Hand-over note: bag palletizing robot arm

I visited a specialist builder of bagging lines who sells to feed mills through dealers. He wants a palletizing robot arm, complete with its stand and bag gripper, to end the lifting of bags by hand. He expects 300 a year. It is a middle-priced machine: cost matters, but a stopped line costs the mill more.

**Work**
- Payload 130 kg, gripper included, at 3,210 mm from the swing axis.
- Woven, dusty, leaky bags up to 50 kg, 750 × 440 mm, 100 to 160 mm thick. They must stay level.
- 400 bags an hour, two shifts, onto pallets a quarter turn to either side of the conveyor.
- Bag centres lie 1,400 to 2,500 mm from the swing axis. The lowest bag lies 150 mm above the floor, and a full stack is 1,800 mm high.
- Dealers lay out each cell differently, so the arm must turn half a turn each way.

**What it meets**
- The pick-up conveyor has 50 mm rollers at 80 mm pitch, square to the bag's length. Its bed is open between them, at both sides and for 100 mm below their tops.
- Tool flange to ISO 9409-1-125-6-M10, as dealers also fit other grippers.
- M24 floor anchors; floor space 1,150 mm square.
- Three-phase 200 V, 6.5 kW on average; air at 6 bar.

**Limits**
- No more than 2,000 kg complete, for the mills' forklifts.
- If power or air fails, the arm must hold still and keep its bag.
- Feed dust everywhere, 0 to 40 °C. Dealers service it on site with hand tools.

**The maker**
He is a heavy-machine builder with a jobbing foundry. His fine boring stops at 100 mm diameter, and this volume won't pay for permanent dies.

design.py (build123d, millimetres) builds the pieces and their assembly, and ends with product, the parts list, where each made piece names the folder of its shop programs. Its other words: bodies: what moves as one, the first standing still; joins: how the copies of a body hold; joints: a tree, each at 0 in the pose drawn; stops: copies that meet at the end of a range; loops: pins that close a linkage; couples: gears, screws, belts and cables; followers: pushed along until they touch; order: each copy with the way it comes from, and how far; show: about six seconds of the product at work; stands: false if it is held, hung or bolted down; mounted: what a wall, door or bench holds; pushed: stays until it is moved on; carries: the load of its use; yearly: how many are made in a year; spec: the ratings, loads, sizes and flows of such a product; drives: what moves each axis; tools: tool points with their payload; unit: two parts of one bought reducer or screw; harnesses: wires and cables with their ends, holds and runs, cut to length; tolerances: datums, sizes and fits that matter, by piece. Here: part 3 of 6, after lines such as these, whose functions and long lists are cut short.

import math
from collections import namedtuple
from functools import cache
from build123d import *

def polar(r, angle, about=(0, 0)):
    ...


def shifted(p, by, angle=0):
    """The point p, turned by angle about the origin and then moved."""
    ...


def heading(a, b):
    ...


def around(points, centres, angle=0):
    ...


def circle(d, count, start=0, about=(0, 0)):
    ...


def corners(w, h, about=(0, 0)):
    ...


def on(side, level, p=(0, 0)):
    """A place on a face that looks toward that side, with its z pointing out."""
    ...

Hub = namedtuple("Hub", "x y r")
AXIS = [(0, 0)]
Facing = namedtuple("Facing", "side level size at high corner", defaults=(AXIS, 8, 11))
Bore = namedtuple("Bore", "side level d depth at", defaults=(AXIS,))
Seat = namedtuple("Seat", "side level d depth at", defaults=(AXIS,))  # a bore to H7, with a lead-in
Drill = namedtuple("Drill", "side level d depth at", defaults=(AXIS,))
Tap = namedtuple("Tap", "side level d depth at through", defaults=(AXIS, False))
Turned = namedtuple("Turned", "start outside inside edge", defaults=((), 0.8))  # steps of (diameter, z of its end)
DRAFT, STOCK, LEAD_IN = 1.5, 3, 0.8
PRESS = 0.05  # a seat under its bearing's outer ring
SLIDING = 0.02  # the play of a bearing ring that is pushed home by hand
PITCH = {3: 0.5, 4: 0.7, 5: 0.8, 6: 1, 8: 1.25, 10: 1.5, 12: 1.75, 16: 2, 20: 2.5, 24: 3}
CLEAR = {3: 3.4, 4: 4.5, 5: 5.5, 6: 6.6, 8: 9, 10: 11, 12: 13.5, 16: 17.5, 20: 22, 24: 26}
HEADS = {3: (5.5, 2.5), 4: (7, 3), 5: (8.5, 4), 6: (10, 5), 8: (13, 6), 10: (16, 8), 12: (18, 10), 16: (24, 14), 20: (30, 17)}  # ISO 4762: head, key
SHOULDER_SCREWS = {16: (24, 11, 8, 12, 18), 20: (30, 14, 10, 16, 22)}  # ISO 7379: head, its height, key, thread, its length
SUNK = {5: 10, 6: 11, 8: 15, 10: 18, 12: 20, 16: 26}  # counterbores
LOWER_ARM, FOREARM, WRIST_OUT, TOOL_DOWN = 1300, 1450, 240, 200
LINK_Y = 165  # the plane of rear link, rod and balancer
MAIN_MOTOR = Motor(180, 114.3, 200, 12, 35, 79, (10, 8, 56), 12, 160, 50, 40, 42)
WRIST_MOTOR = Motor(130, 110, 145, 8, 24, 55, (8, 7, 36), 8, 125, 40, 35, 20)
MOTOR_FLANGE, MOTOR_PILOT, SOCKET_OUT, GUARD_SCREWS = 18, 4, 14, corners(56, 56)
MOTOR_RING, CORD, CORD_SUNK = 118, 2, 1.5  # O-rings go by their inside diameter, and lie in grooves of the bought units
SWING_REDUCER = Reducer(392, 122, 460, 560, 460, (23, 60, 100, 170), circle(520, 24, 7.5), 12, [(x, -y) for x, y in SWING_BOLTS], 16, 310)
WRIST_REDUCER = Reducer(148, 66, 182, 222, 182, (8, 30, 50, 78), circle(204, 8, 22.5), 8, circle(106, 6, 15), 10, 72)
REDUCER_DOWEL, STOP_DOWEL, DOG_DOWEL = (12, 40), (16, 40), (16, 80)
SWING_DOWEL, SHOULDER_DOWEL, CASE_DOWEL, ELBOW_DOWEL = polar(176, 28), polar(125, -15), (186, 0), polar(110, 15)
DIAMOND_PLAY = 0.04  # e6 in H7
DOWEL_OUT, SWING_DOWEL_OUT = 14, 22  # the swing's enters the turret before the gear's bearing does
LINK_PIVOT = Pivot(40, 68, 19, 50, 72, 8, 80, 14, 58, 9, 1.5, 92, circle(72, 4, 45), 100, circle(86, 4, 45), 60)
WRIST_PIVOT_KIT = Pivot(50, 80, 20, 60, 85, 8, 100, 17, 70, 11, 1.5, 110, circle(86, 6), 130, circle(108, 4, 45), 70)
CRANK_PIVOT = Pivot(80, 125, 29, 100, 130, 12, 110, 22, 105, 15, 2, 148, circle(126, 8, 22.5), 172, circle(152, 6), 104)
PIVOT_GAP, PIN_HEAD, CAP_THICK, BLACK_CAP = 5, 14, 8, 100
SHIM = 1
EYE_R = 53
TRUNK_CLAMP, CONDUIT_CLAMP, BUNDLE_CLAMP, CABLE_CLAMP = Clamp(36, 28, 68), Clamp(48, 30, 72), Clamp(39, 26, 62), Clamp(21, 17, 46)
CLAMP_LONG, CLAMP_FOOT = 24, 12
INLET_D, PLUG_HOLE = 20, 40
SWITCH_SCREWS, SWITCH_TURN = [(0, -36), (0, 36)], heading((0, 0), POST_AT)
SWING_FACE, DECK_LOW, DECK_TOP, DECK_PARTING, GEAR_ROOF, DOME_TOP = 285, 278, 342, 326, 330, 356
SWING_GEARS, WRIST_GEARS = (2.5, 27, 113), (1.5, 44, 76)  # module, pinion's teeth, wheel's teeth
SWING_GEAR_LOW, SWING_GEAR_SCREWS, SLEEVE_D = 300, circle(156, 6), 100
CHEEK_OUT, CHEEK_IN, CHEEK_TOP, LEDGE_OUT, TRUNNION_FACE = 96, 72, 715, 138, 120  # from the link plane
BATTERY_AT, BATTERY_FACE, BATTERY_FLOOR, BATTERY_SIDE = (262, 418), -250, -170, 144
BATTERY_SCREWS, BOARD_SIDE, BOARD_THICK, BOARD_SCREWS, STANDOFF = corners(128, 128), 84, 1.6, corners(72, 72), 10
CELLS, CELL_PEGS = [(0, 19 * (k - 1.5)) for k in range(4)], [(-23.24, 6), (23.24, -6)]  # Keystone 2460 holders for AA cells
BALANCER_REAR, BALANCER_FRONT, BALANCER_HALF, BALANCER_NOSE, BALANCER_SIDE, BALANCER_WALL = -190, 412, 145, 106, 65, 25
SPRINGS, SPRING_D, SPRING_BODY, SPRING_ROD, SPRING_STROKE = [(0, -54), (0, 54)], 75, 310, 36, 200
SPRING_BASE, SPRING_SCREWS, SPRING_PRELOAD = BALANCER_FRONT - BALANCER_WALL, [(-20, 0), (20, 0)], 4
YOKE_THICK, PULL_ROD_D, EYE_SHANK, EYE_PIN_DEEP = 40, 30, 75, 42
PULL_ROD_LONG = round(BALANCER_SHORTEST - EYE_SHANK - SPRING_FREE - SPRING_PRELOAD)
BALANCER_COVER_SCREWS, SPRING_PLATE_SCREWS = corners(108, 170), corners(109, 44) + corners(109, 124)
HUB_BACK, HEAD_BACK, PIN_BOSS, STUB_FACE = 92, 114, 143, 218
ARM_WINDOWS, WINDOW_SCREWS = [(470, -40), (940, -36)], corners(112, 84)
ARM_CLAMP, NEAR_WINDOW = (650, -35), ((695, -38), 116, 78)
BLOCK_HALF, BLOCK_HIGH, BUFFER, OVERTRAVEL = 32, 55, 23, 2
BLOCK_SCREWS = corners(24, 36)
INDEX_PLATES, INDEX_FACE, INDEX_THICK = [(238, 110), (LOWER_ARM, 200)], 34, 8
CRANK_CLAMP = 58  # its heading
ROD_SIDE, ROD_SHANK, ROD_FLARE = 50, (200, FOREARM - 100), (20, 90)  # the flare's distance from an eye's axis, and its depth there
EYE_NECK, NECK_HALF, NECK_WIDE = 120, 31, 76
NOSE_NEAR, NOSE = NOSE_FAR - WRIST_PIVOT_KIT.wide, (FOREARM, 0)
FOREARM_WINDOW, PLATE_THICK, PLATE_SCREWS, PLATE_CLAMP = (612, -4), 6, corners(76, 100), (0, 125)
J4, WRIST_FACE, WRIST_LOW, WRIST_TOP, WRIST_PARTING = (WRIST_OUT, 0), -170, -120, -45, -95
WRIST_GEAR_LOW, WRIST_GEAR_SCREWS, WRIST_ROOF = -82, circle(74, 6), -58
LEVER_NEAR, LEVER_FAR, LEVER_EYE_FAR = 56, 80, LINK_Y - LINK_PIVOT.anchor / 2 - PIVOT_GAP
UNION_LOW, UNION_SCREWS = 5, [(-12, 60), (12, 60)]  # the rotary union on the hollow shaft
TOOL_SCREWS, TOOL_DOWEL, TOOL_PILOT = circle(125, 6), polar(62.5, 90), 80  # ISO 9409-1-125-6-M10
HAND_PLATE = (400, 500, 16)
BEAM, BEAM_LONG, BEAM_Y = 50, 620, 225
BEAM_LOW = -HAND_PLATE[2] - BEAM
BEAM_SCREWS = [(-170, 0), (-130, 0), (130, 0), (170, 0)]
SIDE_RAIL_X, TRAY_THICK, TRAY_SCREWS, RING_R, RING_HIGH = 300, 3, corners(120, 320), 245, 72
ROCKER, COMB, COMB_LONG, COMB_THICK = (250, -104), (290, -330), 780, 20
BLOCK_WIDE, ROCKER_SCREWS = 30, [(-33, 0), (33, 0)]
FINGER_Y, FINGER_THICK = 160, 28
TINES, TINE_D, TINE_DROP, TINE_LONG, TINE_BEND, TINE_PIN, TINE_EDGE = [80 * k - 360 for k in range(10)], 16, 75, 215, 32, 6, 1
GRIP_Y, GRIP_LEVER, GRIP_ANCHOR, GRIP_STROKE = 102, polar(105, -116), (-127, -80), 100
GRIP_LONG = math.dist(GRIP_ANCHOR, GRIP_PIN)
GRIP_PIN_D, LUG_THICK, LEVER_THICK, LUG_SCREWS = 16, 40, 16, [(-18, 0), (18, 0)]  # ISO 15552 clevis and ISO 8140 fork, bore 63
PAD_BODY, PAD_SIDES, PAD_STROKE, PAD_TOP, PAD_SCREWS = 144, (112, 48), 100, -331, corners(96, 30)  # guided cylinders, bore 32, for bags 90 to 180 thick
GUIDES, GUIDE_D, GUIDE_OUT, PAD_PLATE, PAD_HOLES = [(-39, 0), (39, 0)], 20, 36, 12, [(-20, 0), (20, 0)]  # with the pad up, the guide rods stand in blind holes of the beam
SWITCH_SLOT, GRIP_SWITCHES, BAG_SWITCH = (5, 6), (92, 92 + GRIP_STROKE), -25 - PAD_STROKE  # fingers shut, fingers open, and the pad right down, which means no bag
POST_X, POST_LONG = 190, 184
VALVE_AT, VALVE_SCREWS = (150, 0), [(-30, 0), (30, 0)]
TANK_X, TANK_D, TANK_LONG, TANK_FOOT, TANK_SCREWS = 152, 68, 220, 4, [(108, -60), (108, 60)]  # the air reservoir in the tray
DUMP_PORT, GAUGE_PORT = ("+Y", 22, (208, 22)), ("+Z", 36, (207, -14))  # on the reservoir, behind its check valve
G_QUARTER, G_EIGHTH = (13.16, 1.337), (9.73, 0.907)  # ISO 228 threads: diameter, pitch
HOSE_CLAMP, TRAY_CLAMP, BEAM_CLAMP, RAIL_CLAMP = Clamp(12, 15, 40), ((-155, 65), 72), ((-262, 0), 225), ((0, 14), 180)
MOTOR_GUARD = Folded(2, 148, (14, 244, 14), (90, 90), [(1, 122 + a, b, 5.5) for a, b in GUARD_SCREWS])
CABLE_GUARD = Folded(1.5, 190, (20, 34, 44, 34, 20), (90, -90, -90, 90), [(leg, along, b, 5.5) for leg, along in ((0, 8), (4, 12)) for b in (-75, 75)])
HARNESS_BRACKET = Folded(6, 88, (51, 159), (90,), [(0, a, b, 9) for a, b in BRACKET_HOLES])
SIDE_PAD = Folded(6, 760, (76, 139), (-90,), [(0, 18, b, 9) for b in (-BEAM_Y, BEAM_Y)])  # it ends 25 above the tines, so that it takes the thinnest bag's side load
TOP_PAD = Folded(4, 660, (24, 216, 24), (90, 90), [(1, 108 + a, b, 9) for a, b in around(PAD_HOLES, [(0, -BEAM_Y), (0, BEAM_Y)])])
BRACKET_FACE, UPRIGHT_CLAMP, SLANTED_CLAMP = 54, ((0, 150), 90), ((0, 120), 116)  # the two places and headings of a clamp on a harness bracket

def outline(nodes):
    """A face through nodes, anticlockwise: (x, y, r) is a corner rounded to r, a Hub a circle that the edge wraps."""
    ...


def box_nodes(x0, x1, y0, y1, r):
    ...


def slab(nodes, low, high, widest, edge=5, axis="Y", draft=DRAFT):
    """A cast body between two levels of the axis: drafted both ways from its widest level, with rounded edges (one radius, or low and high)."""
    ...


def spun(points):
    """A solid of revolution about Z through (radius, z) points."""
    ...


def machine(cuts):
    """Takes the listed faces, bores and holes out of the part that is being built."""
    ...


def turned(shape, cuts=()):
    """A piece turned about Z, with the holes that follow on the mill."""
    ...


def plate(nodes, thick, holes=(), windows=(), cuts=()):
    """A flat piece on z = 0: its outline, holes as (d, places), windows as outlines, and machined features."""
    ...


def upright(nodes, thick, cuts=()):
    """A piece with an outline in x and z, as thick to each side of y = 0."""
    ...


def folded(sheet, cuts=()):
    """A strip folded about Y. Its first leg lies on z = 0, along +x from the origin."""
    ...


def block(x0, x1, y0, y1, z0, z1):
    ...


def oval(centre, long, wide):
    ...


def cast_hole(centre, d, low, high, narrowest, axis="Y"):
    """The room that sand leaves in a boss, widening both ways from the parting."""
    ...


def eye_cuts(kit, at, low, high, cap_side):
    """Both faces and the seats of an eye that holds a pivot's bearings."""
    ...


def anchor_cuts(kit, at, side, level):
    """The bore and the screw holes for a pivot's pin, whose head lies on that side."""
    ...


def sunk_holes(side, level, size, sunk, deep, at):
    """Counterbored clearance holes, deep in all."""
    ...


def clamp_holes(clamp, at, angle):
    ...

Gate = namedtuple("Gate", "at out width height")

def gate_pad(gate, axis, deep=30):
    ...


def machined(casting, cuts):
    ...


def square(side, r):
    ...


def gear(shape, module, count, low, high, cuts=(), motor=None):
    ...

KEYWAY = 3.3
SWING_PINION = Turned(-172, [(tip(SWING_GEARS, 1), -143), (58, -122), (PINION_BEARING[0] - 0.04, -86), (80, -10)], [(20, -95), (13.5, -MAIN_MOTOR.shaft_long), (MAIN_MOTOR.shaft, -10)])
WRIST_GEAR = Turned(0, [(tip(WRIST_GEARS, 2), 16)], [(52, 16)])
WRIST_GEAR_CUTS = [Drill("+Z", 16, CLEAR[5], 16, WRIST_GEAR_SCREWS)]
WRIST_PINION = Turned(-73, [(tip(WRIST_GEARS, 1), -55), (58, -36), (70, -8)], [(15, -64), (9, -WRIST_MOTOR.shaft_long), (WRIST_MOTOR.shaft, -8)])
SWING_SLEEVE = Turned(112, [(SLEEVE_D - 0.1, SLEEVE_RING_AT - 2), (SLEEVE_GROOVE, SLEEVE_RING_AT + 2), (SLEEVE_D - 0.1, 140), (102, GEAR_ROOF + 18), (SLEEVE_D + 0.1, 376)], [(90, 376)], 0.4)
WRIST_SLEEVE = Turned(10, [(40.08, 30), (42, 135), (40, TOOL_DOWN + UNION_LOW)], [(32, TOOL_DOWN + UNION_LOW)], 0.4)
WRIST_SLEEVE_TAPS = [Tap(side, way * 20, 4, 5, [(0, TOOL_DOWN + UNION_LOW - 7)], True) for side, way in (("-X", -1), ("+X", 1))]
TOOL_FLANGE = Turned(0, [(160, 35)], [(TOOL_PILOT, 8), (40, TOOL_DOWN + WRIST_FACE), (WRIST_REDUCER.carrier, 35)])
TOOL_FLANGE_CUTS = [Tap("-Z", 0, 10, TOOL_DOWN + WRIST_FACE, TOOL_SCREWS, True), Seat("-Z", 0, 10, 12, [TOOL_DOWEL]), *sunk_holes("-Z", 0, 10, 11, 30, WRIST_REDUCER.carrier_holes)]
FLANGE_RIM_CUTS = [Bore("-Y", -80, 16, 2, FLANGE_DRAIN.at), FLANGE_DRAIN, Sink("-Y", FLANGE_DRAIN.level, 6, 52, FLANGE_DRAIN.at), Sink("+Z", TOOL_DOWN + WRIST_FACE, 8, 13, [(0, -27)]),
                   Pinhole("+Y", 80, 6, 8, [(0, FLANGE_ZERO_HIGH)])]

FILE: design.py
def make_swing_pinion():
    return gear(SWING_PINION, *SWING_GEARS[:2], SWING_PINION.start, SWING_PINION.outside[0][1], motor=MAIN_MOTOR)


def make_wrist_gear():
    return gear(WRIST_GEAR, WRIST_GEARS[0], WRIST_GEARS[2], 0, WRIST_GEAR.outside[0][1], WRIST_GEAR_CUTS)


def make_wrist_pinion():
    return gear(WRIST_PINION, *WRIST_GEARS[:2], WRIST_PINION.start, WRIST_PINION.outside[0][1], motor=WRIST_MOTOR)


def make_swing_sleeve():
    return turned(SWING_SLEEVE)


def make_wrist_sleeve():
    return turned(WRIST_SLEEVE, WRIST_SLEEVE_TAPS)


def make_tool_flange():
    return turned(TOOL_FLANGE, TOOL_FLANGE_CUTS + FLANGE_RIM_CUTS)

# ---------------------------------------------------------------- pins and caps of the pivots: z = 0 is the eye's face on the side of the seal
def pin_of(kit, longer=0):
    """Both cones slide on, so that the pin goes in by hand; the nut clamps them, their spacer and its shims against its shoulder."""
    under, nut = -PIVOT_GAP - kit.anchor, kit.wide - kit.inset + longer
    shape = Turned(under - PIN_HEAD, [(kit.head, under), (kit.body - 0.02, kit.inset), (kit.bore - SLIDING, nut - 6), (kit.bore, nut + kit.nut_wide + 2)])
    return shape, sunk_holes("-Z", shape.start, 8, 8, PIN_HEAD, kit.head_screws)


def spacer_of(kit):
    """It lies between the cones, with the shims that set their preload."""
    long = kit.wide - 2 * (kit.inset + kit.ring) - SHIM
    return Turned(0, [(kit.bore + 8, long)], [(kit.bore + 0.2, long)], 0.5)


def cap_of(kit):
    return Turned(kit.wide - kit.inset + kit.nut_wide + 3, [(kit.mouth - 0.1, kit.wide), (kit.cap, kit.wide + CAP_THICK)]), sunk_holes("+Z", kit.wide + CAP_THICK, 5, 5, CAP_THICK, kit.cap_screws)


SLEEVE_LONG = LINK_PIVOT.inset + PIVOT_GAP + LINK_PIVOT.anchor + 2
LINK_PIN, WRIST_SHAFT, STUB_SHAFT = pin_of(LINK_PIVOT), pin_of(WRIST_PIVOT_KIT), pin_of(CRANK_PIVOT)
STUB_SHAFT = (STUB_SHAFT[0]._replace(inside=[(50, STUB_SHAFT[0].outside[-1][1])]), STUB_SHAFT[1])  # a cap in its bore and sealant under its head keep the elbow's grease in
BRACKET_PIN = pin_of(LINK_PIVOT._replace(head=BLACK_CAP), SLEEVE_LONG)
LINK_CAP, WRIST_CAP, CRANK_CAP = cap_of(LINK_PIVOT), cap_of(WRIST_PIVOT_KIT), cap_of(CRANK_PIVOT)
CRANK_CAP[1].append(Tap("+Z", CRANK_PIVOT.wide + CAP_THICK, 6, CAP_THICK + 4, clamp_holes(CONDUIT_CLAMP, (0, 0), -CRANK_CLAMP), True))
PIVOT_SLEEVE = Turned(0, [(LINK_PIVOT.body - 0.02, SLEEVE_LONG)], [(LINK_PIVOT.bore + 0.06, SLEEVE_LONG)])
TRUNNION_PIN = (Turned(-PIN_HEAD, [(BLACK_CAP, 0), (LINK_PIVOT.body - 0.02, TRUNNION_FACE - BALANCER_SIDE - 0.2), (40.02, TRUNNION_FACE - BALANCER_SIDE + 27)]),
                sunk_holes("-Z", -PIN_HEAD, 8, 8, PIN_HEAD, LINK_PIVOT.head_screws))


def make_link_pin():
    return turned(*LINK_PIN)


def make_bracket_pin():
    return turned(*BRACKET_PIN)


def make_wrist_shaft():
    return turned(*WRIST_SHAFT)


def make_stub_shaft():
    return turned(*STUB_SHAFT)


def make_link_spacer():
    return turned(spacer_of(LINK_PIVOT))


def make_wrist_spacer():
    return turned(spacer_of(WRIST_PIVOT_KIT))


def make_crank_spacer():
    return turned(spacer_of(CRANK_PIVOT))


def make_link_cap():
    return turned(*LINK_CAP)


def make_wrist_cap():
    return turned(*WRIST_CAP)


def make_crank_cap():
    return turned(*CRANK_CAP)


def make_pivot_sleeve():
    return turned(PIVOT_SLEEVE)


def make_trunnion():
    return turned(*TRUNNION_PIN)


# ---------------------------------------------------------------- forearm rod
# It bends sideways with the forearm in every swing, and so is cast in one piece. The neck behind its eye meets the forearm's buffer.
ROD_SECTIONS = [(*ROD_FLARE, NECK_WIDE), *[(x, 2 * NECK_HALF, NECK_WIDE) for x in (66, EYE_NECK)],
                *[(x, ROD_SIDE, ROD_SIDE) for x in ROD_SHANK], (FOREARM - ROD_FLARE[0], ROD_FLARE[1], ROD_SIDE)]  # x, depth, width
ROD_GATE = Gate((-EYE_R - 2, 0, 0), (-1, 0, 0), 20, 24)
ROD_TAPS = Tap("-Y", -ROD_SIDE / 2, 5, 10, [(FOREARM / 2 + 295 * (k - 1.5) + a, 0) for k in range(4) for a in (-15, 15)])  # for the user's hose clips
ROD_TOOLING = Drill("-Y", -ROD_SIDE / 2, ROD_TAPS.d - PITCH[ROD_TAPS.d], ROD_SIDE, ROD_TAPS.at[::2])  # one of each pair goes right through, for the machine's table
ROD_CUTS = [*eye_cuts(LINK_PIVOT, AXIS, -LINK_PIVOT.wide / 2, LINK_PIVOT.wide / 2, "-Y"), *anchor_cuts(LINK_PIVOT, [NOSE], "+Y", LINK_PIVOT.anchor / 2),
            *[Facing(side, way * LINK_PIVOT.anchor / 2, LINK_PIVOT.cap + 24, [NOSE]) for side, way in (("-Y", -1), ("+Y", 1))]]


@cache
def rod_casting():
    with BuildPart() as rod:
        for x, deep, wide in ROD_SECTIONS:
            y, z = wide / 2, deep / 2 - wide / 2 * math.tan(math.radians(DRAFT))
            with BuildSketch(Plane.YZ.offset(x)):
                add(outline([(-y, -z, 6), (0, -deep / 2, 0), (y, -z, 6), (y, z, 6), (0, deep / 2, 0), (-y, z, 6)]))
        loft(ruled=True)
        for end, wide, hole in (((0, 0), LINK_PIVOT.wide, 53), (NOSE, LINK_PIVOT.anchor, 43)):
            add(slab(Hub(*end, EYE_R), -wide / 2 - STOCK, wide / 2 + STOCK, 0, 0))
            fillet(rod.edges(Select.NEW), 3)
            add(cast_hole(end, hole, -wide / 2 - 5, wide / 2 + 5, 0), mode=Mode.SUBTRACT)
        add(gate_pad(ROD_GATE, "Y", 16))
    return rod.part


def make_forearm_rod():
    return machined(rod_casting(), [ROD_TOOLING, ROD_TAPS, *ROD_CUTS])


# ---------------------------------------------------------------- balancer
PULL_ROD_GROUND = PULL_ROD_D - 0.06  # its chrome brings it to f7
PULL_ROD = Turned(-YOKE_THICK - 26, [(24, 0), (PULL_ROD_GROUND, PULL_ROD_LONG), (20, PULL_ROD_LONG + 6), (24, PULL_ROD_LONG + 34)])
PULL_ROD_THREADS = (28, 36)  # their lengths in the eye and under the nut
# A spanner holds the rod by two flats, which never reach the bush, while the eye's milled face is tightened onto its shoulder with 250 N m
FLATS_ACROSS, FLATS_AT, FLATS_LONG = 24, 30, 20
YOKE = [(-22, -80, 12), (22, -80, 12), (34, 0, 60), (22, 80, 12), (-22, 80, 12), (-34, 0, 60)]
YOKE_CUTS = [Drill("+Z", YOKE_THICK, 24.5, YOKE_THICK), Drill("+Z", YOKE_THICK, CLEAR[8], YOKE_THICK, SPRINGS)]
PULL_EYE, PULL_EYE_WIDE = [Hub(0, 0, 45), (-EYE_SHANK - STOCK, 21, 3), (-EYE_SHANK - STOCK, -21, 3)], 36
PULL_EYE_CUTS = [Seat("-Y", -PULL_EYE_WIDE / 2, 62 - PRESS, 29), Bore("-Y", 11, 56, 8), Facing("-X", -EYE_SHANK, 70), Tap("-X", -EYE_SHANK, 24, 47, AXIS, True)]
EYE_PIN = Turned(-EYE_PIN_DEEP, [(40.03, LINK_Y - PIN_BOSS + 14), (50, LINK_Y - PIN_BOSS + 24)], [(CLEAR[10], LINK_Y - PIN_BOSS + 24)])
EYE_SPACER = Turned(0, [(48, LINK_Y - PIN_BOSS - 14)], [(40.2, LINK_Y - PIN_BOSS - 14)], 0.5)


def make_pull_rod():
    with BuildPart() as rod:
        add(turned(PULL_ROD))
        with Locations(*[(way * (FLATS_ACROSS + PULL_ROD_D) / 2, 0, FLATS_AT) for way in (-1, 1)]):
            Box(PULL_ROD_D, PULL_ROD_D, FLATS_LONG, mode=Mode.SUBTRACT)
    return rod.part


def make_yoke():
    return plate(YOKE, YOKE_THICK, cuts=YOKE_CUTS)


def make_pull_eye():
    return upright(PULL_EYE, PULL_EYE_WIDE, PULL_EYE_CUTS)


def make_eye_pin():
    return turned(EYE_PIN)


def make_eye_spacer():
    return turned(EYE_SPACER)


SPRING_PLATE = box_nodes(-BALANCER_SIDE, BALANCER_SIDE, -BALANCER_NOSE, BALANCER_NOSE, 32)  # one milled plate keeps both springs square to the rod's bush
SPRING_PLATE_CUTS = [Seat("+Z", BALANCER_WALL, PULL_ROD_D + 4, BALANCER_WALL + 1), Drill("+Z", BALANCER_WALL, 14, BALANCER_WALL, SPRINGS),
                     Drill("+Z", BALANCER_WALL, CLEAR[8], BALANCER_WALL, around(SPRING_SCREWS, SPRINGS) + SPRING_PLATE_SCREWS)]


def make_spring_plate():
    return plate(SPRING_PLATE, BALANCER_WALL, cuts=SPRING_PLATE_CUTS)


def make_balancer_cover():
    return plate(box_nodes(-BALANCER_SIDE, BALANCER_SIDE, -BALANCER_HALF, BALANCER_HALF, 26), 6, [(CLEAR[6], BALANCER_COVER_SCREWS)])


# ---------------------------------------------------------------- stops, covers, guards and brackets
STOP_BLOCK = box_nodes(-25, 25, -BLOCK_HALF, BLOCK_HALF, 2)
STOP_BLOCK_CUTS = [*sunk_holes("+Z", BLOCK_HIGH, 10, 11, BLOCK_HIGH, BLOCK_SCREWS), Seat("-Z", 0, STOP_DOWEL[0], 22),
                   Tap("-Y", -BLOCK_HALF, 8, 12, [(0, 30)]), Tap("+Y", BLOCK_HALF, 8, 12, [(0, 30)])]
BRACKET_TAPS = Tap("+X", BRACKET_FACE, 6, HARNESS_BRACKET.thick, clamp_holes(TRUNK_CLAMP, *UPRIGHT_CLAMP) + clamp_holes(BUNDLE_CLAMP, *SLANTED_CLAMP), True)
FOREARM_PLATE_TAPS = Tap("+Z", PLATE_THICK, 6, PLATE_THICK, clamp_holes(CABLE_CLAMP, PLATE_CLAMP, 0), True)


def make_stop_block():
    return plate(STOP_BLOCK, BLOCK_HIGH, cuts=STOP_BLOCK_CUTS)


def make_index_plate():
    return plate([(-15, -8, 2), (-7, -16, 2), (14, -16, 3), (14, 16, 3), (-7, 16, 2), (-15, 8, 2)], INDEX_THICK, [(CLEAR[6], AXIS)])


def make_battery_cover():
    return plate(square(BATTERY_SIDE, 6), 2, [(CLEAR[5], BATTERY_SCREWS)])


def make_arm_cover():
    return plate(box_nodes(-68, 68, -52, 52, 12), 2, [(CLEAR[5], WINDOW_SCREWS)])


def make_forearm_plate():
    nodes = [(-50, -62, 6), (50, -62, 6), (50, 66, 6), (18, 66, 10), (18, 160, 6), (-18, 160, 6), (-18, 66, 10), (-50, 66, 6)]
    return plate(nodes, PLATE_THICK, [(CLEAR[6], PLATE_SCREWS)], cuts=[FOREARM_PLATE_TAPS])


def make_motor_guard():
    return folded(MOTOR_GUARD)


def make_cable_guard():
    return folded(CABLE_GUARD)


def make_harness_bracket():
    return folded(HARNESS_BRACKET, [BRACKET_TAPS])


def make_battery_board():
    return plate(square(BOARD_SIDE, 0), BOARD_THICK, [(3.2, BOARD_SCREWS), (2.64, around(CELL_PEGS, CELLS))])


# ---------------------------------------------------------------- gripper
def both_ends(points):
    """The points, and the same half a turn about the tool's axis."""
    return points + [(-x, -y) for x, y in points]


LUG_HOLES = both_ends(around(LUG_SCREWS, [(GRIP_ANCHOR[0], GRIP_Y)]))
PLATE_BEAM_HOLES = both_ends(around(BEAM_SCREWS, [(0, BEAM_Y)]))
TRAY_HOLES = TRAY_SCREWS + TANK_SCREWS + clamp_holes(HOSE_CLAMP, *TRAY_CLAMP)
RING_SEAT = 76
HAND_PLATE_CUTS = [Seat("+Z", HAND_PLATE[2], RING_SEAT, HAND_PLATE[2]), Seat("+Z", HAND_PLATE[2], 10, 11, [TOOL_DOWEL]), Bore("+Z", HAND_PLATE[2], SUNK[8], 9, LUG_HOLES),
                   Tap("+Z", HAND_PLATE[2], 6, 11.5, TRAY_HOLES)]
HAND_PLATE_JIG = [Drill("+Z", HAND_PLATE[2], CLEAR[8], HAND_PLATE[2], PLATE_BEAM_HOLES + LUG_HOLES), Drill("+Z", HAND_PLATE[2], CLEAR[10], HAND_PLATE[2], TOOL_SCREWS),
                  Tap("+Z", HAND_PLATE[2], 6, HAND_PLATE[2], around(VALVE_SCREWS, [VALVE_AT]), True)]
CENTRING_RING = Turned(-HAND_PLATE[2], [(RING_SEAT + 0.06, 0), (TOOL_PILOT - 0.03, 6)], [(62, 6)], 0.5)
BEAM_CUTS = [Tap("+Z", BEAM, 8, 18, BEAM_SCREWS), *sunk_holes("+Z", BEAM, 8, 9, BEAM, PAD_SCREWS), Tap("-Z", 0, 8, 18, both_ends(around(ROCKER_SCREWS, [(ROCKER[0], 0)]))),
             Bore("-Z", 0, GUIDE_D + 2, GUIDE_OUT + 2, GUIDES), Tap("+Z", BEAM, 6, 15, clamp_holes(HOSE_CLAMP, *BEAM_CLAMP)),
             *sunk_holes("+Z", BEAM, 12, 13, BEAM, both_ends([(POST_X, 0)])), Drill("-Y", -BEAM / 2, CLEAR[8], BEAM, corners(2 * SIDE_RAIL_X, 24, (0, BEAM / 2)))]
SIDE_RAIL_HALF, SIDE_RAIL_THICK = BEAM_Y - BEAM / 2, 20
SIDE_RAIL_TAPS = [Tap(side, way * SIDE_RAIL_HALF, 8, 18, [(0, BEAM / 2 - 12), (0, BEAM / 2 + 12)]) for side, way in (("-Y", -1), ("+Y", 1))]
SIDE_RAIL_TAPS += [Tap("+Z", BEAM, 6, 15, clamp_holes(HOSE_CLAMP, *RAIL_CLAMP))]
BEARING_BLOCK = [(-42, -27, 3), (42, -27, 3), (42, BEAM_LOW - ROCKER[1], 1), (-42, BEAM_LOW - ROCKER[1], 1)]
BEARING_BLOCK_CUTS = [Seat("-Y", -BLOCK_WIDE / 2, 47 - PRESS / 2, 14), Bore("-Y", -1, 40, 17), Drill("-Z", -27, CLEAR[8], 65, ROCKER_SCREWS)]
FINGER_INSIDE = FINGER_Y - FINGER_THICK / 2
ROCKING_SHAFT = Turned(1 - BEAM_Y, [(25, -FINGER_INSIDE), (30, FINGER_INSIDE), (25, BEAM_Y - 1)])
ROCKER_KEY, ROCKER_KEYS = (8, 7, 25), [(25, -FINGER_Y), (30, -GRIP_Y), (25, FINGER_Y)]  # the shaft's diameter and z at each key
ROCKER_SPACER = Turned(0, [(31, BEAM_Y - 13 - FINGER_Y - FINGER_THICK / 2)], [(25.2, BEAM_Y - 13 - FINGER_Y - FINGER_THICK / 2)], 0.5)
COMB_FROM_ROCKER = (COMB[0] - ROCKER[0], COMB[1] - ROCKER[1])
COMB_SCREWS, COMB_WIDE = [(-9, 0), (9, 0)], 40
FINGER_ARM = [Hub(0, 0, 26), (*shifted((-17, 0), COMB_FROM_ROCKER), 1), (*shifted((17, 0), COMB_FROM_ROCKER), 1)]
FINGER_ARM_CUTS = [Seat("-Y", -FINGER_THICK / 2, 25, FINGER_THICK), Tap("-Z", COMB_FROM_ROCKER[1], 8, 18, around(COMB_SCREWS, [(COMB_FROM_ROCKER[0], 0)]))]
LEVER_WAIST = [(*shifted((70, side), (0, 0), heading((0, 0), GRIP_LEVER)), 30) for side in (-3, 24)]  # cranked, so that the fork can swing
ROCKER_LEVER = [Hub(0, 0, 29), LEVER_WAIST[0], Hub(*GRIP_LEVER, 16), LEVER_WAIST[1]]
ROCKER_LEVER_CUTS = [Seat("-Y", -LEVER_THICK / 2, 30, LEVER_THICK), Seat("-Y", -LEVER_THICK / 2, GRIP_PIN_D, LEVER_THICK, [GRIP_LEVER]), Tap("+Z", 29, 6, 11, AXIS, True)]
CYLINDER_LUG = [Hub(0, 0, 18), (28, 50, 6), (28, -HAND_PLATE[2] - GRIP_ANCHOR[1], 1), (-28, -HAND_PLATE[2] - GRIP_ANCHOR[1], 1), (-28, 50, 6)]
CYLINDER_LUG_CUTS = [Seat("-Y", -LUG_THICK / 2, GRIP_PIN_D, LUG_THICK), Tap("+Z", -HAND_PLATE[2] - GRIP_ANCHOR[1], 8, 15, LUG_SCREWS)]
COMB_BAR_CUTS = [Seat("-Z", 0, TINE_D, COMB_THICK, [(0, y) for y in TINES]), Drill("-Z", 0, CLEAR[8], COMB_THICK, around(COMB_SCREWS, [(0, -FINGER_Y), (0, FINGER_Y)])),
                 Drill("+X", COMB_WIDE / 2, TINE_PIN, COMB_WIDE, [(y, COMB_THICK / 2) for y in TINES])]
TINE_HOLE = Drill("+X", TINE_D / 2, TINE_PIN, TINE_D, [(0, -COMB_THICK / 2)])
PAD_POST = Turned(-POST_LONG, [(30, 0)])
PAD_POST_TAP, POST_ROOT_TAP, TOMMY_HOLE = Tap("-Z", -POST_LONG, 8, 16), Tap("+Z", 0, 12, 32), Drill("+X", 15, 8, 30, [(0, 40 - POST_LONG)])


def hand_plate_blank():
    w, h, thick = HAND_PLATE
    windows = [box_nodes(*sorted((way * -60, way * 170)), *sorted((way * 88, way * 140)), 20) for way in (-1, 1)]
    return plate(box_nodes(-w / 2, w / 2, -h / 2, h / 2, 12), thick, [(RING_SEAT - 4, AXIS)], windows)


def make_hand_plate():
    return machined(hand_plate_blank(), HAND_PLATE_JIG + HAND_PLATE_CUTS)


def make_centring_ring():
    return turned(CENTRING_RING)


def make_hose_tray():
    return plate(Hub(0, 0, RING_R + 5), TRAY_THICK, [(170, AXIS), (CLEAR[6], TRAY_HOLES)])


RING_SLOTS, RING_SLOT = (160, 265), (26, 64, 24)  # degrees from the seam, for the hose in and the hose out; height, length, width


def make_hose_ring():
    high, long, wide = RING_SLOT
    with BuildPart() as ring:
        with BuildSketch():
            Circle(RING_R)
            Circle(RING_R - TRAY_THICK, mode=Mode.SUBTRACT)
        extrude(amount=RING_HIGH)
        for angle in RING_SLOTS:
            with BuildSketch(Plane((0, 0, high), (*polar(1, angle + 90), 0), (*polar(1, angle), 0))):
                SlotOverall(long, wide)
            extrude(amount=RING_R, mode=Mode.SUBTRACT)
    return ring.part


def make_cross_beam():
    return plate(box_nodes(-BEAM_LONG / 2, BEAM_LONG / 2, -BEAM / 2, BEAM / 2, 0), BEAM, cuts=BEAM_CUTS)


def make_side_rail():
    return plate(box_nodes(-SIDE_RAIL_THICK / 2, SIDE_RAIL_THICK / 2, -SIDE_RAIL_HALF, SIDE_RAIL_HALF, 0), BEAM, cuts=SIDE_RAIL_TAPS)


def make_bearing_block():
    return upright(BEARING_BLOCK, BLOCK_WIDE, BEARING_BLOCK_CUTS)


def key_seat(key, shaft, z):
    """The place of a key in a shaft along Z; the key stands out toward +x."""
    return Plane((shaft / 2 - key[1] + 3, 0, z), (0, 0, 1), (1, 0, 0)).location


def make_rocking_shaft():
    with BuildPart() as shaft:
        add(turned(ROCKING_SHAFT))
        add([key_seat(ROCKER_KEY, d, z) * parallel_key(ROCKER_KEY) for d, z in ROCKER_KEYS], mode=Mode.SUBTRACT)
    return shaft.part


def make_rocker_spacer():
    return turned(ROCKER_SPACER)


def keyed_lever(nodes, thick, cuts):
    with BuildPart() as lever:
        add(upright(nodes, thick, cuts))
        add(block(-ROCKER_KEY[0] / 2, ROCKER_KEY[0] / 2, -thick, thick, 0, cuts[0].d / 2 + KEYWAY), mode=Mode.SUBTRACT)
    return lever.part


def make_finger_arm():
    return keyed_lever(FINGER_ARM, FINGER_THICK, FINGER_ARM_CUTS)


def make_rocker_lever():
    return keyed_lever(ROCKER_LEVER, LEVER_THICK, ROCKER_LEVER_CUTS)


def make_cylinder_lug():
    return upright(CYLINDER_LUG, LUG_THICK, CYLINDER_LUG_CUTS)


def make_comb_bar():
    return plate(box_nodes(-COMB_WIDE / 2, COMB_WIDE / 2, -COMB_LONG / 2, COMB_LONG / 2, 0), COMB_THICK, cuts=COMB_BAR_CUTS)


def make_tine():
    drop = TINE_DROP + COMB_THICK
    with BuildPart() as tine:
        with BuildLine(Plane.XZ):
            FilletPolyline((0, 0), (0, -drop), (-TINE_LONG, -drop), radius=TINE_BEND)
        with BuildSketch():
            Circle(TINE_D / 2)
        sweep()
        chamfer(tine.faces().filter_by(GeomType.PLANE).edges(), TINE_EDGE)
        machine([TINE_HOLE])
    return tine.part


def make_pad_post():
    return turned(PAD_POST, [PAD_POST_TAP, POST_ROOT_TAP, TOMMY_HOLE])


def make_side_pad():
    return folded(SIDE_PAD)


def make_top_pad():
    return folded(TOP_PAD)


# ---------------------------------------------------------------- standard parts
def rounds(*steps, bore=0):
    """A plain round part from (diameter, z0, z1) steps."""
    with BuildPart() as part:
        for d, z0, z1 in steps:
            with Locations((0, 0, (z0 + z1) / 2)):
                Cylinder(d / 2, z1 - z0)
        if bore:
            Cylinder(bore / 2, 2000, mode=Mode.SUBTRACT)
    return part.part


def hexagon(across, z0, z1):
    return Solid.extrude(Face(Wire.make_polygon([(*p, z0) for p in circle(across / math.cos(math.pi / 6), 6)])), (0, 0, z1 - z0))


@cache
def cap_screw(size, long):
    head, key = HEADS[size]
    with BuildPart() as screw:
        add(spun([(0, -long), (size / 2 - 0.6, -long), (size / 2, 0.6 - long), (size / 2, 0), (head / 2, 0), (head / 2, 0.9 * size), (head / 2 - 0.09 * size, size), (0, size)]))
        add(hexagon(key, 0.45 * size, size), mode=Mode.SUBTRACT)
    return screw.part


def button_screw():
    """ISO 7380 M8 x 16."""
    return spun([(0, -16), (3.4, -16), (4, -15.4), (4, 0), (7, 0), (7, 0.7), (6.3, 1.8), (2.8, 4.4), (0, 4.4)]) - hexagon(5, 1.5, 5)


def shoulder_screw(d, long):
    """ISO 7379: the head bears on z = 0."""
    head, high, key, size, tip = SHOULDER_SCREWS[d]
    return rounds((size, -long - tip, -long), (d - 0.04, -long, 0), (head, 0, high)) - hexagon(key, high / 2, high)


def dowel(d, long):
    return turned(Turned(0, [(d, long)]))


def driven_dowel(d, long):
    return dowel(d + 0.02, long)  # m6


def diamond_pin():
    """Its head, from z = 0, is relieved toward +x and -x, and bears on two lands across them."""
    d, land = REDUCER_DOWEL[0], 4
    flank = [(land / 2, -d / 2), (0.44 * d, 0), (land / 2, d / 2)]
    with BuildPart() as pin:
        add(driven_dowel(*REDUCER_DOWEL))
        with BuildSketch():
            Circle(d)
            Polygon(*both_ends(flank), align=None, mode=Mode.SUBTRACT)
        extrude(amount=SWING_DOWEL_OUT, mode=Mode.SUBTRACT)
        add(rounds((2 * d, 0, SWING_DOWEL_OUT), bore=d - DIAMOND_PLAY), mode=Mode.SUBTRACT)
    return pin.part


def radial(p, z):
    """The place at p, with its x pointing away from the axis."""
    return Pos(*p, z) * Rot(0, 0, heading((0, 0), p))


def spring_pin(d, long):
    return rounds((d + 0.08, 0, long), bore=0.6 * d) - block(0, d, -0.3, 0.3, 0, long)


def parallel_key(key):
    wide, high, long = key
    return plate(oval((0, 0), long, wide), high)


def lip_seal(shaft, outer, wide):
    r, big = shaft / 2, outer / 2 + (0.2 if outer > 120 else 0.15)  # DIN 3760
    return spun([(r + 1.5, 0), (big, 0), (big, wide - 0.6), (big - 0.6, wide), (big - 2.5, wide), (big - 2.5, 2.5), (r + 3, 2.5), (r + 3, wide - 0.5), (r + 1.6, wide - 0.5), (r - 0.03, 0.72 * wide)])


def o_ring(inside):
    """It lies in a groove that is sunk into +z."""
    with BuildPart() as ring:
        with Locations((0, 0, CORD_SUNK - CORD / 2)):
            Torus((inside + CORD) / 2, CORD / 2)
    return ring.part


def end_cap(d, wide):
    return rounds((d + 0.3, 0, wide)) - rounds((d - 5, 2, wide))


def ring_groove(inside):
    return rounds((inside + 2.8 * CORD, 0, CORD_SUNK), bore=inside)


def taper_cup(kit):
    """The outer ring of a 320 series taper roller bearing, its back on z = 0."""
    race = 0.425 * kit.outer
    return spun([(race, 0), (kit.outer / 2, 0), (kit.outer / 2, 0.76 * kit.ring), (race + 0.19 * kit.ring, 0.76 * kit.ring)])


def taper_cone(kit):
    """The inner ring with its rollers, its back at z = the bearing's width."""
    race, roller = 0.425 * kit.outer - 0.04, (kit.outer - kit.bore) / 9
    with BuildPart() as cone:
        track = race - 1.9 * roller
        add(spun([(kit.bore / 2, 0), (track + 1, 0), (track + 0.5, 2), (track + 0.2 * kit.ring, 0.8 * kit.ring), (race + 1, 0.8 * kit.ring), (race + 1, kit.ring), (kit.bore / 2, kit.ring)]))
        with Locations(*[Rot(0, 0, 20 * k) * Pos(race, 0, 0) * Rot(0, 14, 0) * Pos(-roller, 0, 0.38 * kit.ring) for k in range(18)]):
            Cylinder(roller, 0.6 * kit.ring)
    return cone.part


def shim(kit):
    return rounds((kit.bore + 8, 0, SHIM), bore=kit.bore + 0.2)


def lock_nut(kit):
    with BuildPart() as nut:
        add(rounds((kit.nut, 0, kit.nut_wide), bore=kit.bore))
        with PolarLocations(kit.nut / 2, 4):
            Box(5, 6, 50, mode=Mode.SUBTRACT)
    return nut.part


def lifting_eye():
    with BuildPart() as eye:  # DIN 580 M16
        add(rounds((16, -27, 0), (35, 0, 10)))
        with Locations(Pos(0, 0, 33) * Rot(90, 0, 0)):
            Torus(24.5, 7)
    return eye.part


def grease_nipple():
    return rounds((10, -7, 0), (4.5, 4, 10), (6.5, 10, 14)) + hexagon(11, 0, 5)


def drain_plug():
    return rounds((10, -8, 0), (14, 0, 3)) - hexagon(5, -2, 3)


def buffer():
    return rounds((8, -10, 0), (40, 0, BUFFER))


def rubber_plug():
    return rounds((PLUG_HOLE, -9, 0), (PLUG_HOLE + 1.2, -8, -6), (PLUG_HOLE + 1.2, -4, -2), (PLUG_HOLE + 14, 0, 4))


def window_plug():
    long, wide = NEAR_WINDOW[1:]
    return plate(oval((0, 0), long + 8, wide + 8), 2) + Pos(0, 0, -10) * plate(oval((0, 0), long, wide), 10, windows=[oval((0, 0), long - 8, wide - 8)])


def sleeve_guard():
    bore = SWING_SLEEVE.inside[0][0]
    with BuildPart() as guard:
        add(rounds((bore + 0.8, -14, 0), (bore + 16, 0, 10), bore=bore - 12))
        fillet(guard.faces().sort_by(Axis.Z)[-1].inner_wires()[0].edges(), 10)
    return guard.part


def spherical_outer():
    return rounds((62, -11, 11)) - Sphere(26.54)


def spherical_inner():
    return rounds((62, -14, 14), bore=40) & Sphere(26.5)


def cable_clamp(clamp):
    with BuildPart() as body:
        add(plate(box_nodes(-CLAMP_LONG / 2, CLAMP_LONG / 2, -clamp.screws / 2 - 8, clamp.screws / 2 + 8, 4), CLAMP_FOOT, [(CLEAR[6], clamp_holes(clamp, (0, 0), 0))]))
        with Locations(Pos(0, 0, clamp.high) * Rot(0, 90, 0)):
            Cylinder(clamp.bore / 2 + 5, CLAMP_LONG)
            Cylinder(clamp.bore / 2, CLAMP_LONG, mode=Mode.SUBTRACT)
    return body.part


def panel_socket(size):
    half, flange = size.cutout / 2, size.screws[2][0] + 5
    with BuildPart() as socket:
        add(plate(box_nodes(-flange, flange, -21.5, 21.5, 4), 4, [(CLEAR[4], size.screws)]))
        add(plate(box_nodes(-half - 4, half + 4, -20, 20, 5), 28, windows=[box_nodes(-half, half, -16, 16, 3)]))
        add(block(4 - half, half - 4, -14, 14, -18, 20))
    return socket.part


def zone_switch():
    return plate(box_nodes(-50, 20, -48, 48, 6), 26, cuts=sunk_holes("+Z", 26, 6, 6, 26, SWITCH_SCREWS))

# ---------------------------------------------------------------- servo motors: the flange's face is z = 0, the shaft points to -z
def motor_section(motor, inset=0):
    """The square frame, with its corners hollowed for the flange's bolts."""
    a, b = motor.side / 2 - inset, motor.bolts / 2 / math.sqrt(2) - 1.25 * motor.bolt
    return [(*shifted(p, (0, 0), 90 * k), r) for k in range(4) for p, r in (((a, b), 4), ((b, b), motor.bolt), ((b, a), 4))]


def motor_sockets(motor):
    """The mouths of the power and the encoder socket; both look toward +x."""
    return (motor.side / 2 + SOCKET_OUT, 0, motor.body + motor.brake / 2), (0.3 * motor.side + SOCKET_OUT + 6, 0, motor.body + motor.brake + motor.encoder / 2)


def motor_long(motor):
    return motor.body + motor.brake + motor.encoder


@cache
def motor_stator(motor):
    with BuildPart() as stator:
        add(plate(square(motor.side, motor.side / 9), MOTOR_FLANGE, [(CLEAR[motor.bolt], circle(motor.bolts, 4, 45))]))
        extrude(outline(motor_section(motor, 2)), motor.body)
        add(rounds((motor.pilot - 0.03, -MOTOR_PILOT, 0)))
        add(rounds((motor.shaft + 0.08, -10, motor.body), (0.6 * motor.side + 2, 22, motor.body - 10)), mode=Mode.SUBTRACT)
        add(ring_groove(MOTOR_RING), mode=Mode.SUBTRACT)
    return stator.part


def motor_key(motor):
    return key_seat(motor.key, motor.shaft, 4 + motor.key[2] / 2 - motor.shaft_long)


@cache
def motor_rotor(motor):
    with BuildPart() as rotor:
        add(rounds((motor.shaft, -motor.shaft_long, motor.body + motor.brake - 2), (0.6 * motor.side, 22.2, motor.body - 10.2), (10, 0, motor_long(motor) - 18)))
        add(motor_key(motor) * parallel_key(motor.key), mode=Mode.SUBTRACT)
        machine([Tap("-Z", -motor.shaft_long, motor.end_bolt, 2 * motor.end_bolt + 2)])
    return rotor.part


@cache
def motor_brake(motor):
    x, _, z = motor_sockets(motor)[0]
    with BuildPart() as brake:
        extrude(Pos(0, 0, motor.body) * outline(motor_section(motor)), motor.brake)
        chamfer(brake.faces().sort_by(Axis.Z)[-1].edges(), 2)
        with BuildSketch(Plane(on("+X", x, (0, z)))):
            if isinstance(motor.socket, tuple):
                RectangleRounded(*motor.socket, 6)
            else:
                Circle(motor.socket / 2)
        extrude(amount=-SOCKET_OUT - 2)
        add(rounds((motor.shaft + 1, 0, 1000)), mode=Mode.SUBTRACT)
    return brake.part


@cache
def motor_encoder(motor):
    x, _, z = motor_sockets(motor)[1]
    with BuildPart() as encoder:
        extrude(Pos(0, 0, motor.body + motor.brake) * outline(square(0.6 * motor.side + 12, 22)), motor.encoder)
        fillet(encoder.faces().sort_by(Axis.Z)[-1].edges(), 5)
        add(on("+X", x, (0, z)) * rounds((16, -SOCKET_OUT - 2, 0)))
        add(rounds((11, 0, motor_long(motor) - 17)), mode=Mode.SUBTRACT)
        machine([Tap("+Z", motor_long(motor), 5, 10, GUARD_SCREWS)])
    return encoder.part


# ---------------------------------------------------------------- two-stage cycloidal reducers; discs, pins and crankshafts lie undrawn in the carrier
# They have the ratings and the bulk of their frame sizes; pilots and bolt circles are this design's, and the supplier's drawing decides
MAIN_BEARING = 16


def flipped(p):
    """A place on a link, as the unit that faces it has it."""
    return p[0], -p[1]


def bearing_levels(unit):
    return unit.levels[0] + 4, unit.levels[3] - 4 - MAIN_BEARING


def main_bearing(unit):
    return rounds((unit.carrier + 20, 0, MAIN_BEARING), bore=unit.carrier - 10)


def case_ring(unit):
    return unit.rear + 5


def reducer_case(unit, ports=()):
    """ports: the places of the grease holes in its rear cover, if it has one; a dowel then lines them up."""
    a, b, c, d = unit.levels
    with BuildPart() as case:
        add(turned(Turned(a, [(unit.front, b), (unit.flange, c), (unit.rear - 0.04, d)], [(unit.carrier + 0.1, d)]), [Drill("-Z", b, unit.case_bolt + 1, c - b, unit.case_holes)]))
        add([Pos(0, 0, z) * main_bearing(unit) for z in bearing_levels(unit)], mode=Mode.SUBTRACT)
        add(on("-Z", c) * ring_groove(case_ring(unit)), mode=Mode.SUBTRACT)
        if ports:
            add(rounds((unit.rear - 4, d, d + 4)) - rounds((unit.carrier + 4, d, d + 0.5)))
            machine([Drill("+Z", d + 4, 20, 4, [flipped(p) for p in ports]), Bore("+Z", c, REDUCER_DOWEL[0], REDUCER_DOWEL[1] - DOWEL_OUT, [flipped(CASE_DOWEL)])])
    return case.part


def reducer_carrier(unit, cuts=None, inside=None):
    end = unit.levels[3]
    with BuildPart() as carrier:
        add(turned(Turned(0, [(unit.carrier - 0.04, end)], inside or [(unit.hollow, end)]), cuts or [carrier_taps(unit)]))
        add([rounds((unit.carrier + 20, z - 0.05, z + MAIN_BEARING + 0.05), bore=unit.carrier - 10.1) for z in bearing_levels(unit)], mode=Mode.SUBTRACT)
        add(ring_groove(unit.carrier_ring), mode=Mode.SUBTRACT)
    return carrier.part


def carrier_taps(unit):
    return Tap("-Z", 0, unit.carrier_bolt, 1.75 * unit.carrier_bolt, unit.carrier_holes)


def doweled_carrier(unit, at, deep):
    return reducer_carrier(unit, [carrier_taps(unit), Bore("-Z", 0, REDUCER_DOWEL[0], deep, [flipped(at)])])


SWING_DRAIN = Tap("+Z", SWING_REDUCER.levels[3], 10, 34, [(64, 0)], True)


def swing_carrier():
    end = SWING_REDUCER.levels[3]
    cuts = [*sunk_holes("+Z", end, 16, 35, end, SWING_REDUCER.carrier_holes), SWING_DRAIN, Bore("-Z", 0, REDUCER_DOWEL[0], REDUCER_DOWEL[1] - SWING_DOWEL_OUT, [flipped(SWING_DOWEL)])]
    return reducer_carrier(SWING_REDUCER, cuts, [(150 - PRESS, 16), (140, 19), (SWING_REDUCER.hollow, 148), (SLEEVE_D, end)])


def wrist_carrier():
    hollow = WRIST_REDUCER.hollow
    return reducer_carrier(WRIST_REDUCER, inside=[(hollow, 56), (hollow + 14.1, 66), (hollow, WRIST_REDUCER.levels[3])])


SWING_INPUT_TAPS = Tap("+Z", SWING_GEAR_LOW, 8, 12, SWING_GEAR_SCREWS, True)
WRIST_INPUT_TAPS = Tap("+Z", WRIST_GEAR_LOW, 5, 9, WRIST_GEAR_SCREWS, True)


def swing_input():
    return machined(rounds((119, 238, 264), (120, 264, GEAR_ROOF + 16), (128, SWING_FACE, 290), (176, SWING_GEAR_LOW - 12, SWING_GEAR_LOW), bore=105), [SWING_INPUT_TAPS])


def wrist_input():
    return machined(rounds((WRIST_REDUCER.hollow - 0.1, -130, -90), (WRIST_REDUCER.hollow + 14, WRIST_FACE + 56.05, WRIST_FACE + 65.95),
                           (88, WRIST_GEAR_LOW - 9.8, WRIST_GEAR_LOW), (51.98, -90, -68), bore=44), [WRIST_INPUT_TAPS._replace(depth=10)])


def input_gear(motor, long):
    """The sun pinion that comes with a reducer, bored for the motor's shaft. Behind the seal its hub is turned down, to let the grease by."""
    with BuildPart() as sun:
        add(turned(Turned(-long, [(59, 22 - long), (44, -100), (52, -34), (60, -10)], [(20, -95), (13.5, -motor.shaft_long), (motor.shaft, -10)])))
        add(block(0, motor.shaft / 2 + KEYWAY, -motor.key[0] / 2, motor.key[0] / 2, -motor.shaft_long, 0), mode=Mode.SUBTRACT)
    return sun.part


# ---------------------------------------------------------------- gas springs and pneumatics
SPRING_TAP, SPRING_BASE_TAPS, SPRING_PORT = Tap("-Z", 0, 8, 14), Tap("-Z", 0, 8, 14, SPRING_SCREWS), Tap("-Z", 0, 10, 24, AXIS, True)
PAD_BODY_TAPS, PAD_PLATE_TAPS = Tap("+Z", 0, 8, 18, PAD_SCREWS), Tap("-Z", 0, 8, PAD_PLATE, PAD_HOLES, True)
GRIP_SIDE, GRIP_PORTS, PAD_PORTS, PORT_OUT = 75, (50, 135 + GRIP_STROKE), (-16, -128), 14
BARREL_SIDE, SLOT_Y = GRIP_SIDE - 4, -20
UNION_R, UNION_SPIGOT, UNION_PORTS = 21, 20, (28, 60)
UNION_TAPS = Tap("+Y", LEVER_NEAR, 6, 8, UNION_SCREWS, True)
VALVE_PORTS = [(x, y) for y in (-18, 18) for x in (-36, -12, 12, 36)]
VALVE_HIGH, VALVE_SOCKET, VALVE_INLET = 50, ("-X", -56, (18, -38)), ("+X", 56, (14, -12))
VALVE_INPUTS = [("+Y", 38, (-36, -25)), ("+Y", 38, (-12, -25)), ("-X", -54, (-22, -16)), ("-X", -54, (-22, -36)), ("+Y", 38, (12, -25))]


def gas_spring_tube():
    return machined(rounds((SPRING_D, 0, SPRING_BODY)) - rounds((50.1, 24, SPRING_BODY - 40), (SPRING_ROD + 0.1, 30, SPRING_BODY)), [SPRING_BASE_TAPS, SPRING_PORT])


def gas_spring_rod():
    return machined(rounds((SPRING_ROD, 0, SPRING_STROKE + 40), (50, SPRING_STROKE + 40, SPRING_STROKE + 60)), [SPRING_TAP])


def charging_valve():
    return rounds((10, -8, 0), (12, 0, BALANCER_WALL + 2), (23, BALANCER_WALL + 2, 40))


def clevis(x0, x1, pin, wide, slot):
    """A fork about the plane y = 0, from x0 to x1, with its pin at x = pin."""
    with BuildPart() as fork:
        add(upright(box_nodes(x0, x1, -16, 16, 8), wide, [Drill("-Y", -wide / 2, GRIP_PIN_D + 0.1, wide, [(pin, 0)])]))
        add(block(pin - 32, pin + 32, -slot / 2 - 0.2, slot / 2 + 0.2, -20, 20), mode=Mode.SUBTRACT)
    return fork.part


def switch_slot(x0, x1):
    wide, deep = SWITCH_SLOT
    return block(x0, x1, -wide / 2, wide / 2, -deep, 0)


def cylinder_switch():
    """It is clamped in a cylinder's slot, and its lead leaves square to the face."""
    return switch_slot(-13, 13) + rounds((4.8, 0, 6))


def grip_cylinder():
    with BuildPart() as body:  # ISO 15552, bore 63, along +X from its rear pin
        end = 115 + GRIP_STROKE
        for side, x0, x1 in ((GRIP_SIDE, 32, 70), (BARREL_SIDE, 70, end), (GRIP_SIDE, end, end + 38)):
            extrude(Plane.YZ.offset(x0) * outline(square(side, 9)), x1 - x0)
        add(on("+X", 0) * rounds((45, end + 38, end + 63)))
        add(clevis(-16, 42, 0, 69.4, LUG_THICK))
        add([on("-Y", -GRIP_SIDE / 2, (x, 0)) * rounds((14, -1, PORT_OUT)) for x in GRIP_PORTS])
        add(on("+X", 0) * rounds((63.1, 70, end), (20.1, 115, end + 65)), mode=Mode.SUBTRACT)
        add(on("+Z", BARREL_SIDE / 2, (0, SLOT_Y)) * switch_slot(70, end), mode=Mode.SUBTRACT)
    return body.part


def grip_rod():
    with BuildPart() as rod:
        add(on("+X", 0) * rounds((63, 70, 115), (20, 115, GRIP_LONG - 50)))
        add(clevis(GRIP_LONG - 64, GRIP_LONG + 19, GRIP_LONG, 31.6, LEVER_THICK))
    return rod.part


def pad_cylinder():
    with BuildPart() as body:  # it hangs from its rear face
        w, h = PAD_SIDES
        extrude(Pos(0, 0, -PAD_BODY) * outline(box_nodes(-w / 2, w / 2, -h / 2, h / 2, 3)), PAD_BODY)
        add([on("+X", w / 2, (0, z)) * rounds((12, -1, PORT_OUT)) for z in PAD_PORTS])
        add(rounds((32.1, -30 - PAD_STROKE, -20), (16.1, -PAD_BODY, -60)), mode=Mode.SUBTRACT)
        add(on("-Y", -h / 2) * Rot(0, 0, 90) * switch_slot(-PAD_BODY, 0), mode=Mode.SUBTRACT)
        machine([PAD_BODY_TAPS, Bore("+Z", 0, GUIDE_D + 0.06, PAD_BODY, GUIDES)])
    return body.part


def pad_rod():
    """The piston rod and the two guide rods, on their plate."""
    w, h = PAD_SIDES
    piston = BEAM_LOW - 30 - PAD_STROKE - PAD_TOP
    with BuildPart() as rods:
        add(plate(box_nodes(1 - w / 2, w / 2 - 1, 2 - h / 2, h / 2 - 2, 3), PAD_PLATE, cuts=[PAD_PLATE_TAPS]))
        add(rounds((16, 0, piston), (32, piston, piston + 10)))
        add([Pos(*p) * rounds((GUIDE_D, 0, piston + 30 + GUIDE_OUT)) for p in GUIDES])
    return rods.part


def valve_block():
    with BuildPart() as valves:
        add(Pos(0, 0, -VALVE_HIGH) * plate(box_nodes(-48, 48, -32, 32, 4), VALVE_HIGH, [(CLEAR[6], VALVE_SCREWS)]))
        add([on("-Z", -VALVE_HIGH, p) * rounds((12, 0, 10)) for p in VALVE_PORTS])
        add([on(*VALVE_SOCKET) * rounds((16, -9, 0)), on(*VALVE_INLET) * rounds((18, -9, 0)), *[on(*mouth) * rounds((11, -7, 0)) for mouth in VALVE_INPUTS]])
    return valves.part


def air_tank():
    half = TANK_LONG / 2
    with BuildPart() as tank:  # it lies on the tray, in the gripper's frame
        add(plate(box_nodes(TANK_SCREWS[0][0] - 10, TANK_X + 15, -75, 75, 5), TANK_FOOT, [(CLEAR[6], TANK_SCREWS)]))
        add(on("+Y", 0, (TANK_X, TANK_D / 2 + 1)) * rounds((TANK_D, -half, half)))
        add(on("+Y", 0, (TANK_X, RING_SLOT[0])) * rounds((18, -half - 10, half + 10)))
        add(block(TANK_X, 221, -30, DUMP_PORT[1], 8, GAUGE_PORT[1]))
        add([on(*port) * rounds((d, -11, 0)) for port, (d, _) in ((DUMP_PORT, G_QUARTER), (GAUGE_PORT, G_EIGHTH))], mode=Mode.SUBTRACT)
    return tank.part


def dump_valve():
    with BuildPart() as valve:  # shut: its handle lies across it
        add([rounds((G_QUARTER[0], -9, 0), (19, 0, 32)), hexagon(20, 0, 5), hexagon(20, 22, 33)])
        add(on("-Y", 0, (0, 12)) * (rounds((10, 0, 27)) + Pos(0, 0, 17) * plate(oval((0, 0), 24, 5.5), 10)))
        add(rounds((8, -9, 7), (8, 17, 24), (G_QUARTER[0], 24, 33)), mode=Mode.SUBTRACT)
    return valve.part


def silencer():
    return rounds((G_QUARTER[0], -7, 0), (12, 4, 20)) + hexagon(15, 0, 4) - rounds((8, -7, 17))


def pressure_gauge():
    with BuildPart() as gauge:
        add([rounds((G_EIGHTH[0], -8, 0)), block(-7, 7, -7, 7, 0, 8), rounds((37, 8, 28), (39, 28, 34))])
        add(rounds((34, 33, 34)), mode=Mode.SUBTRACT)
    return gauge.part


def union_rotor():
    return rounds((31.94, -UNION_SPIGOT, 0), (38, 0, 4), (20, 4, 50), (28, 50, 60))
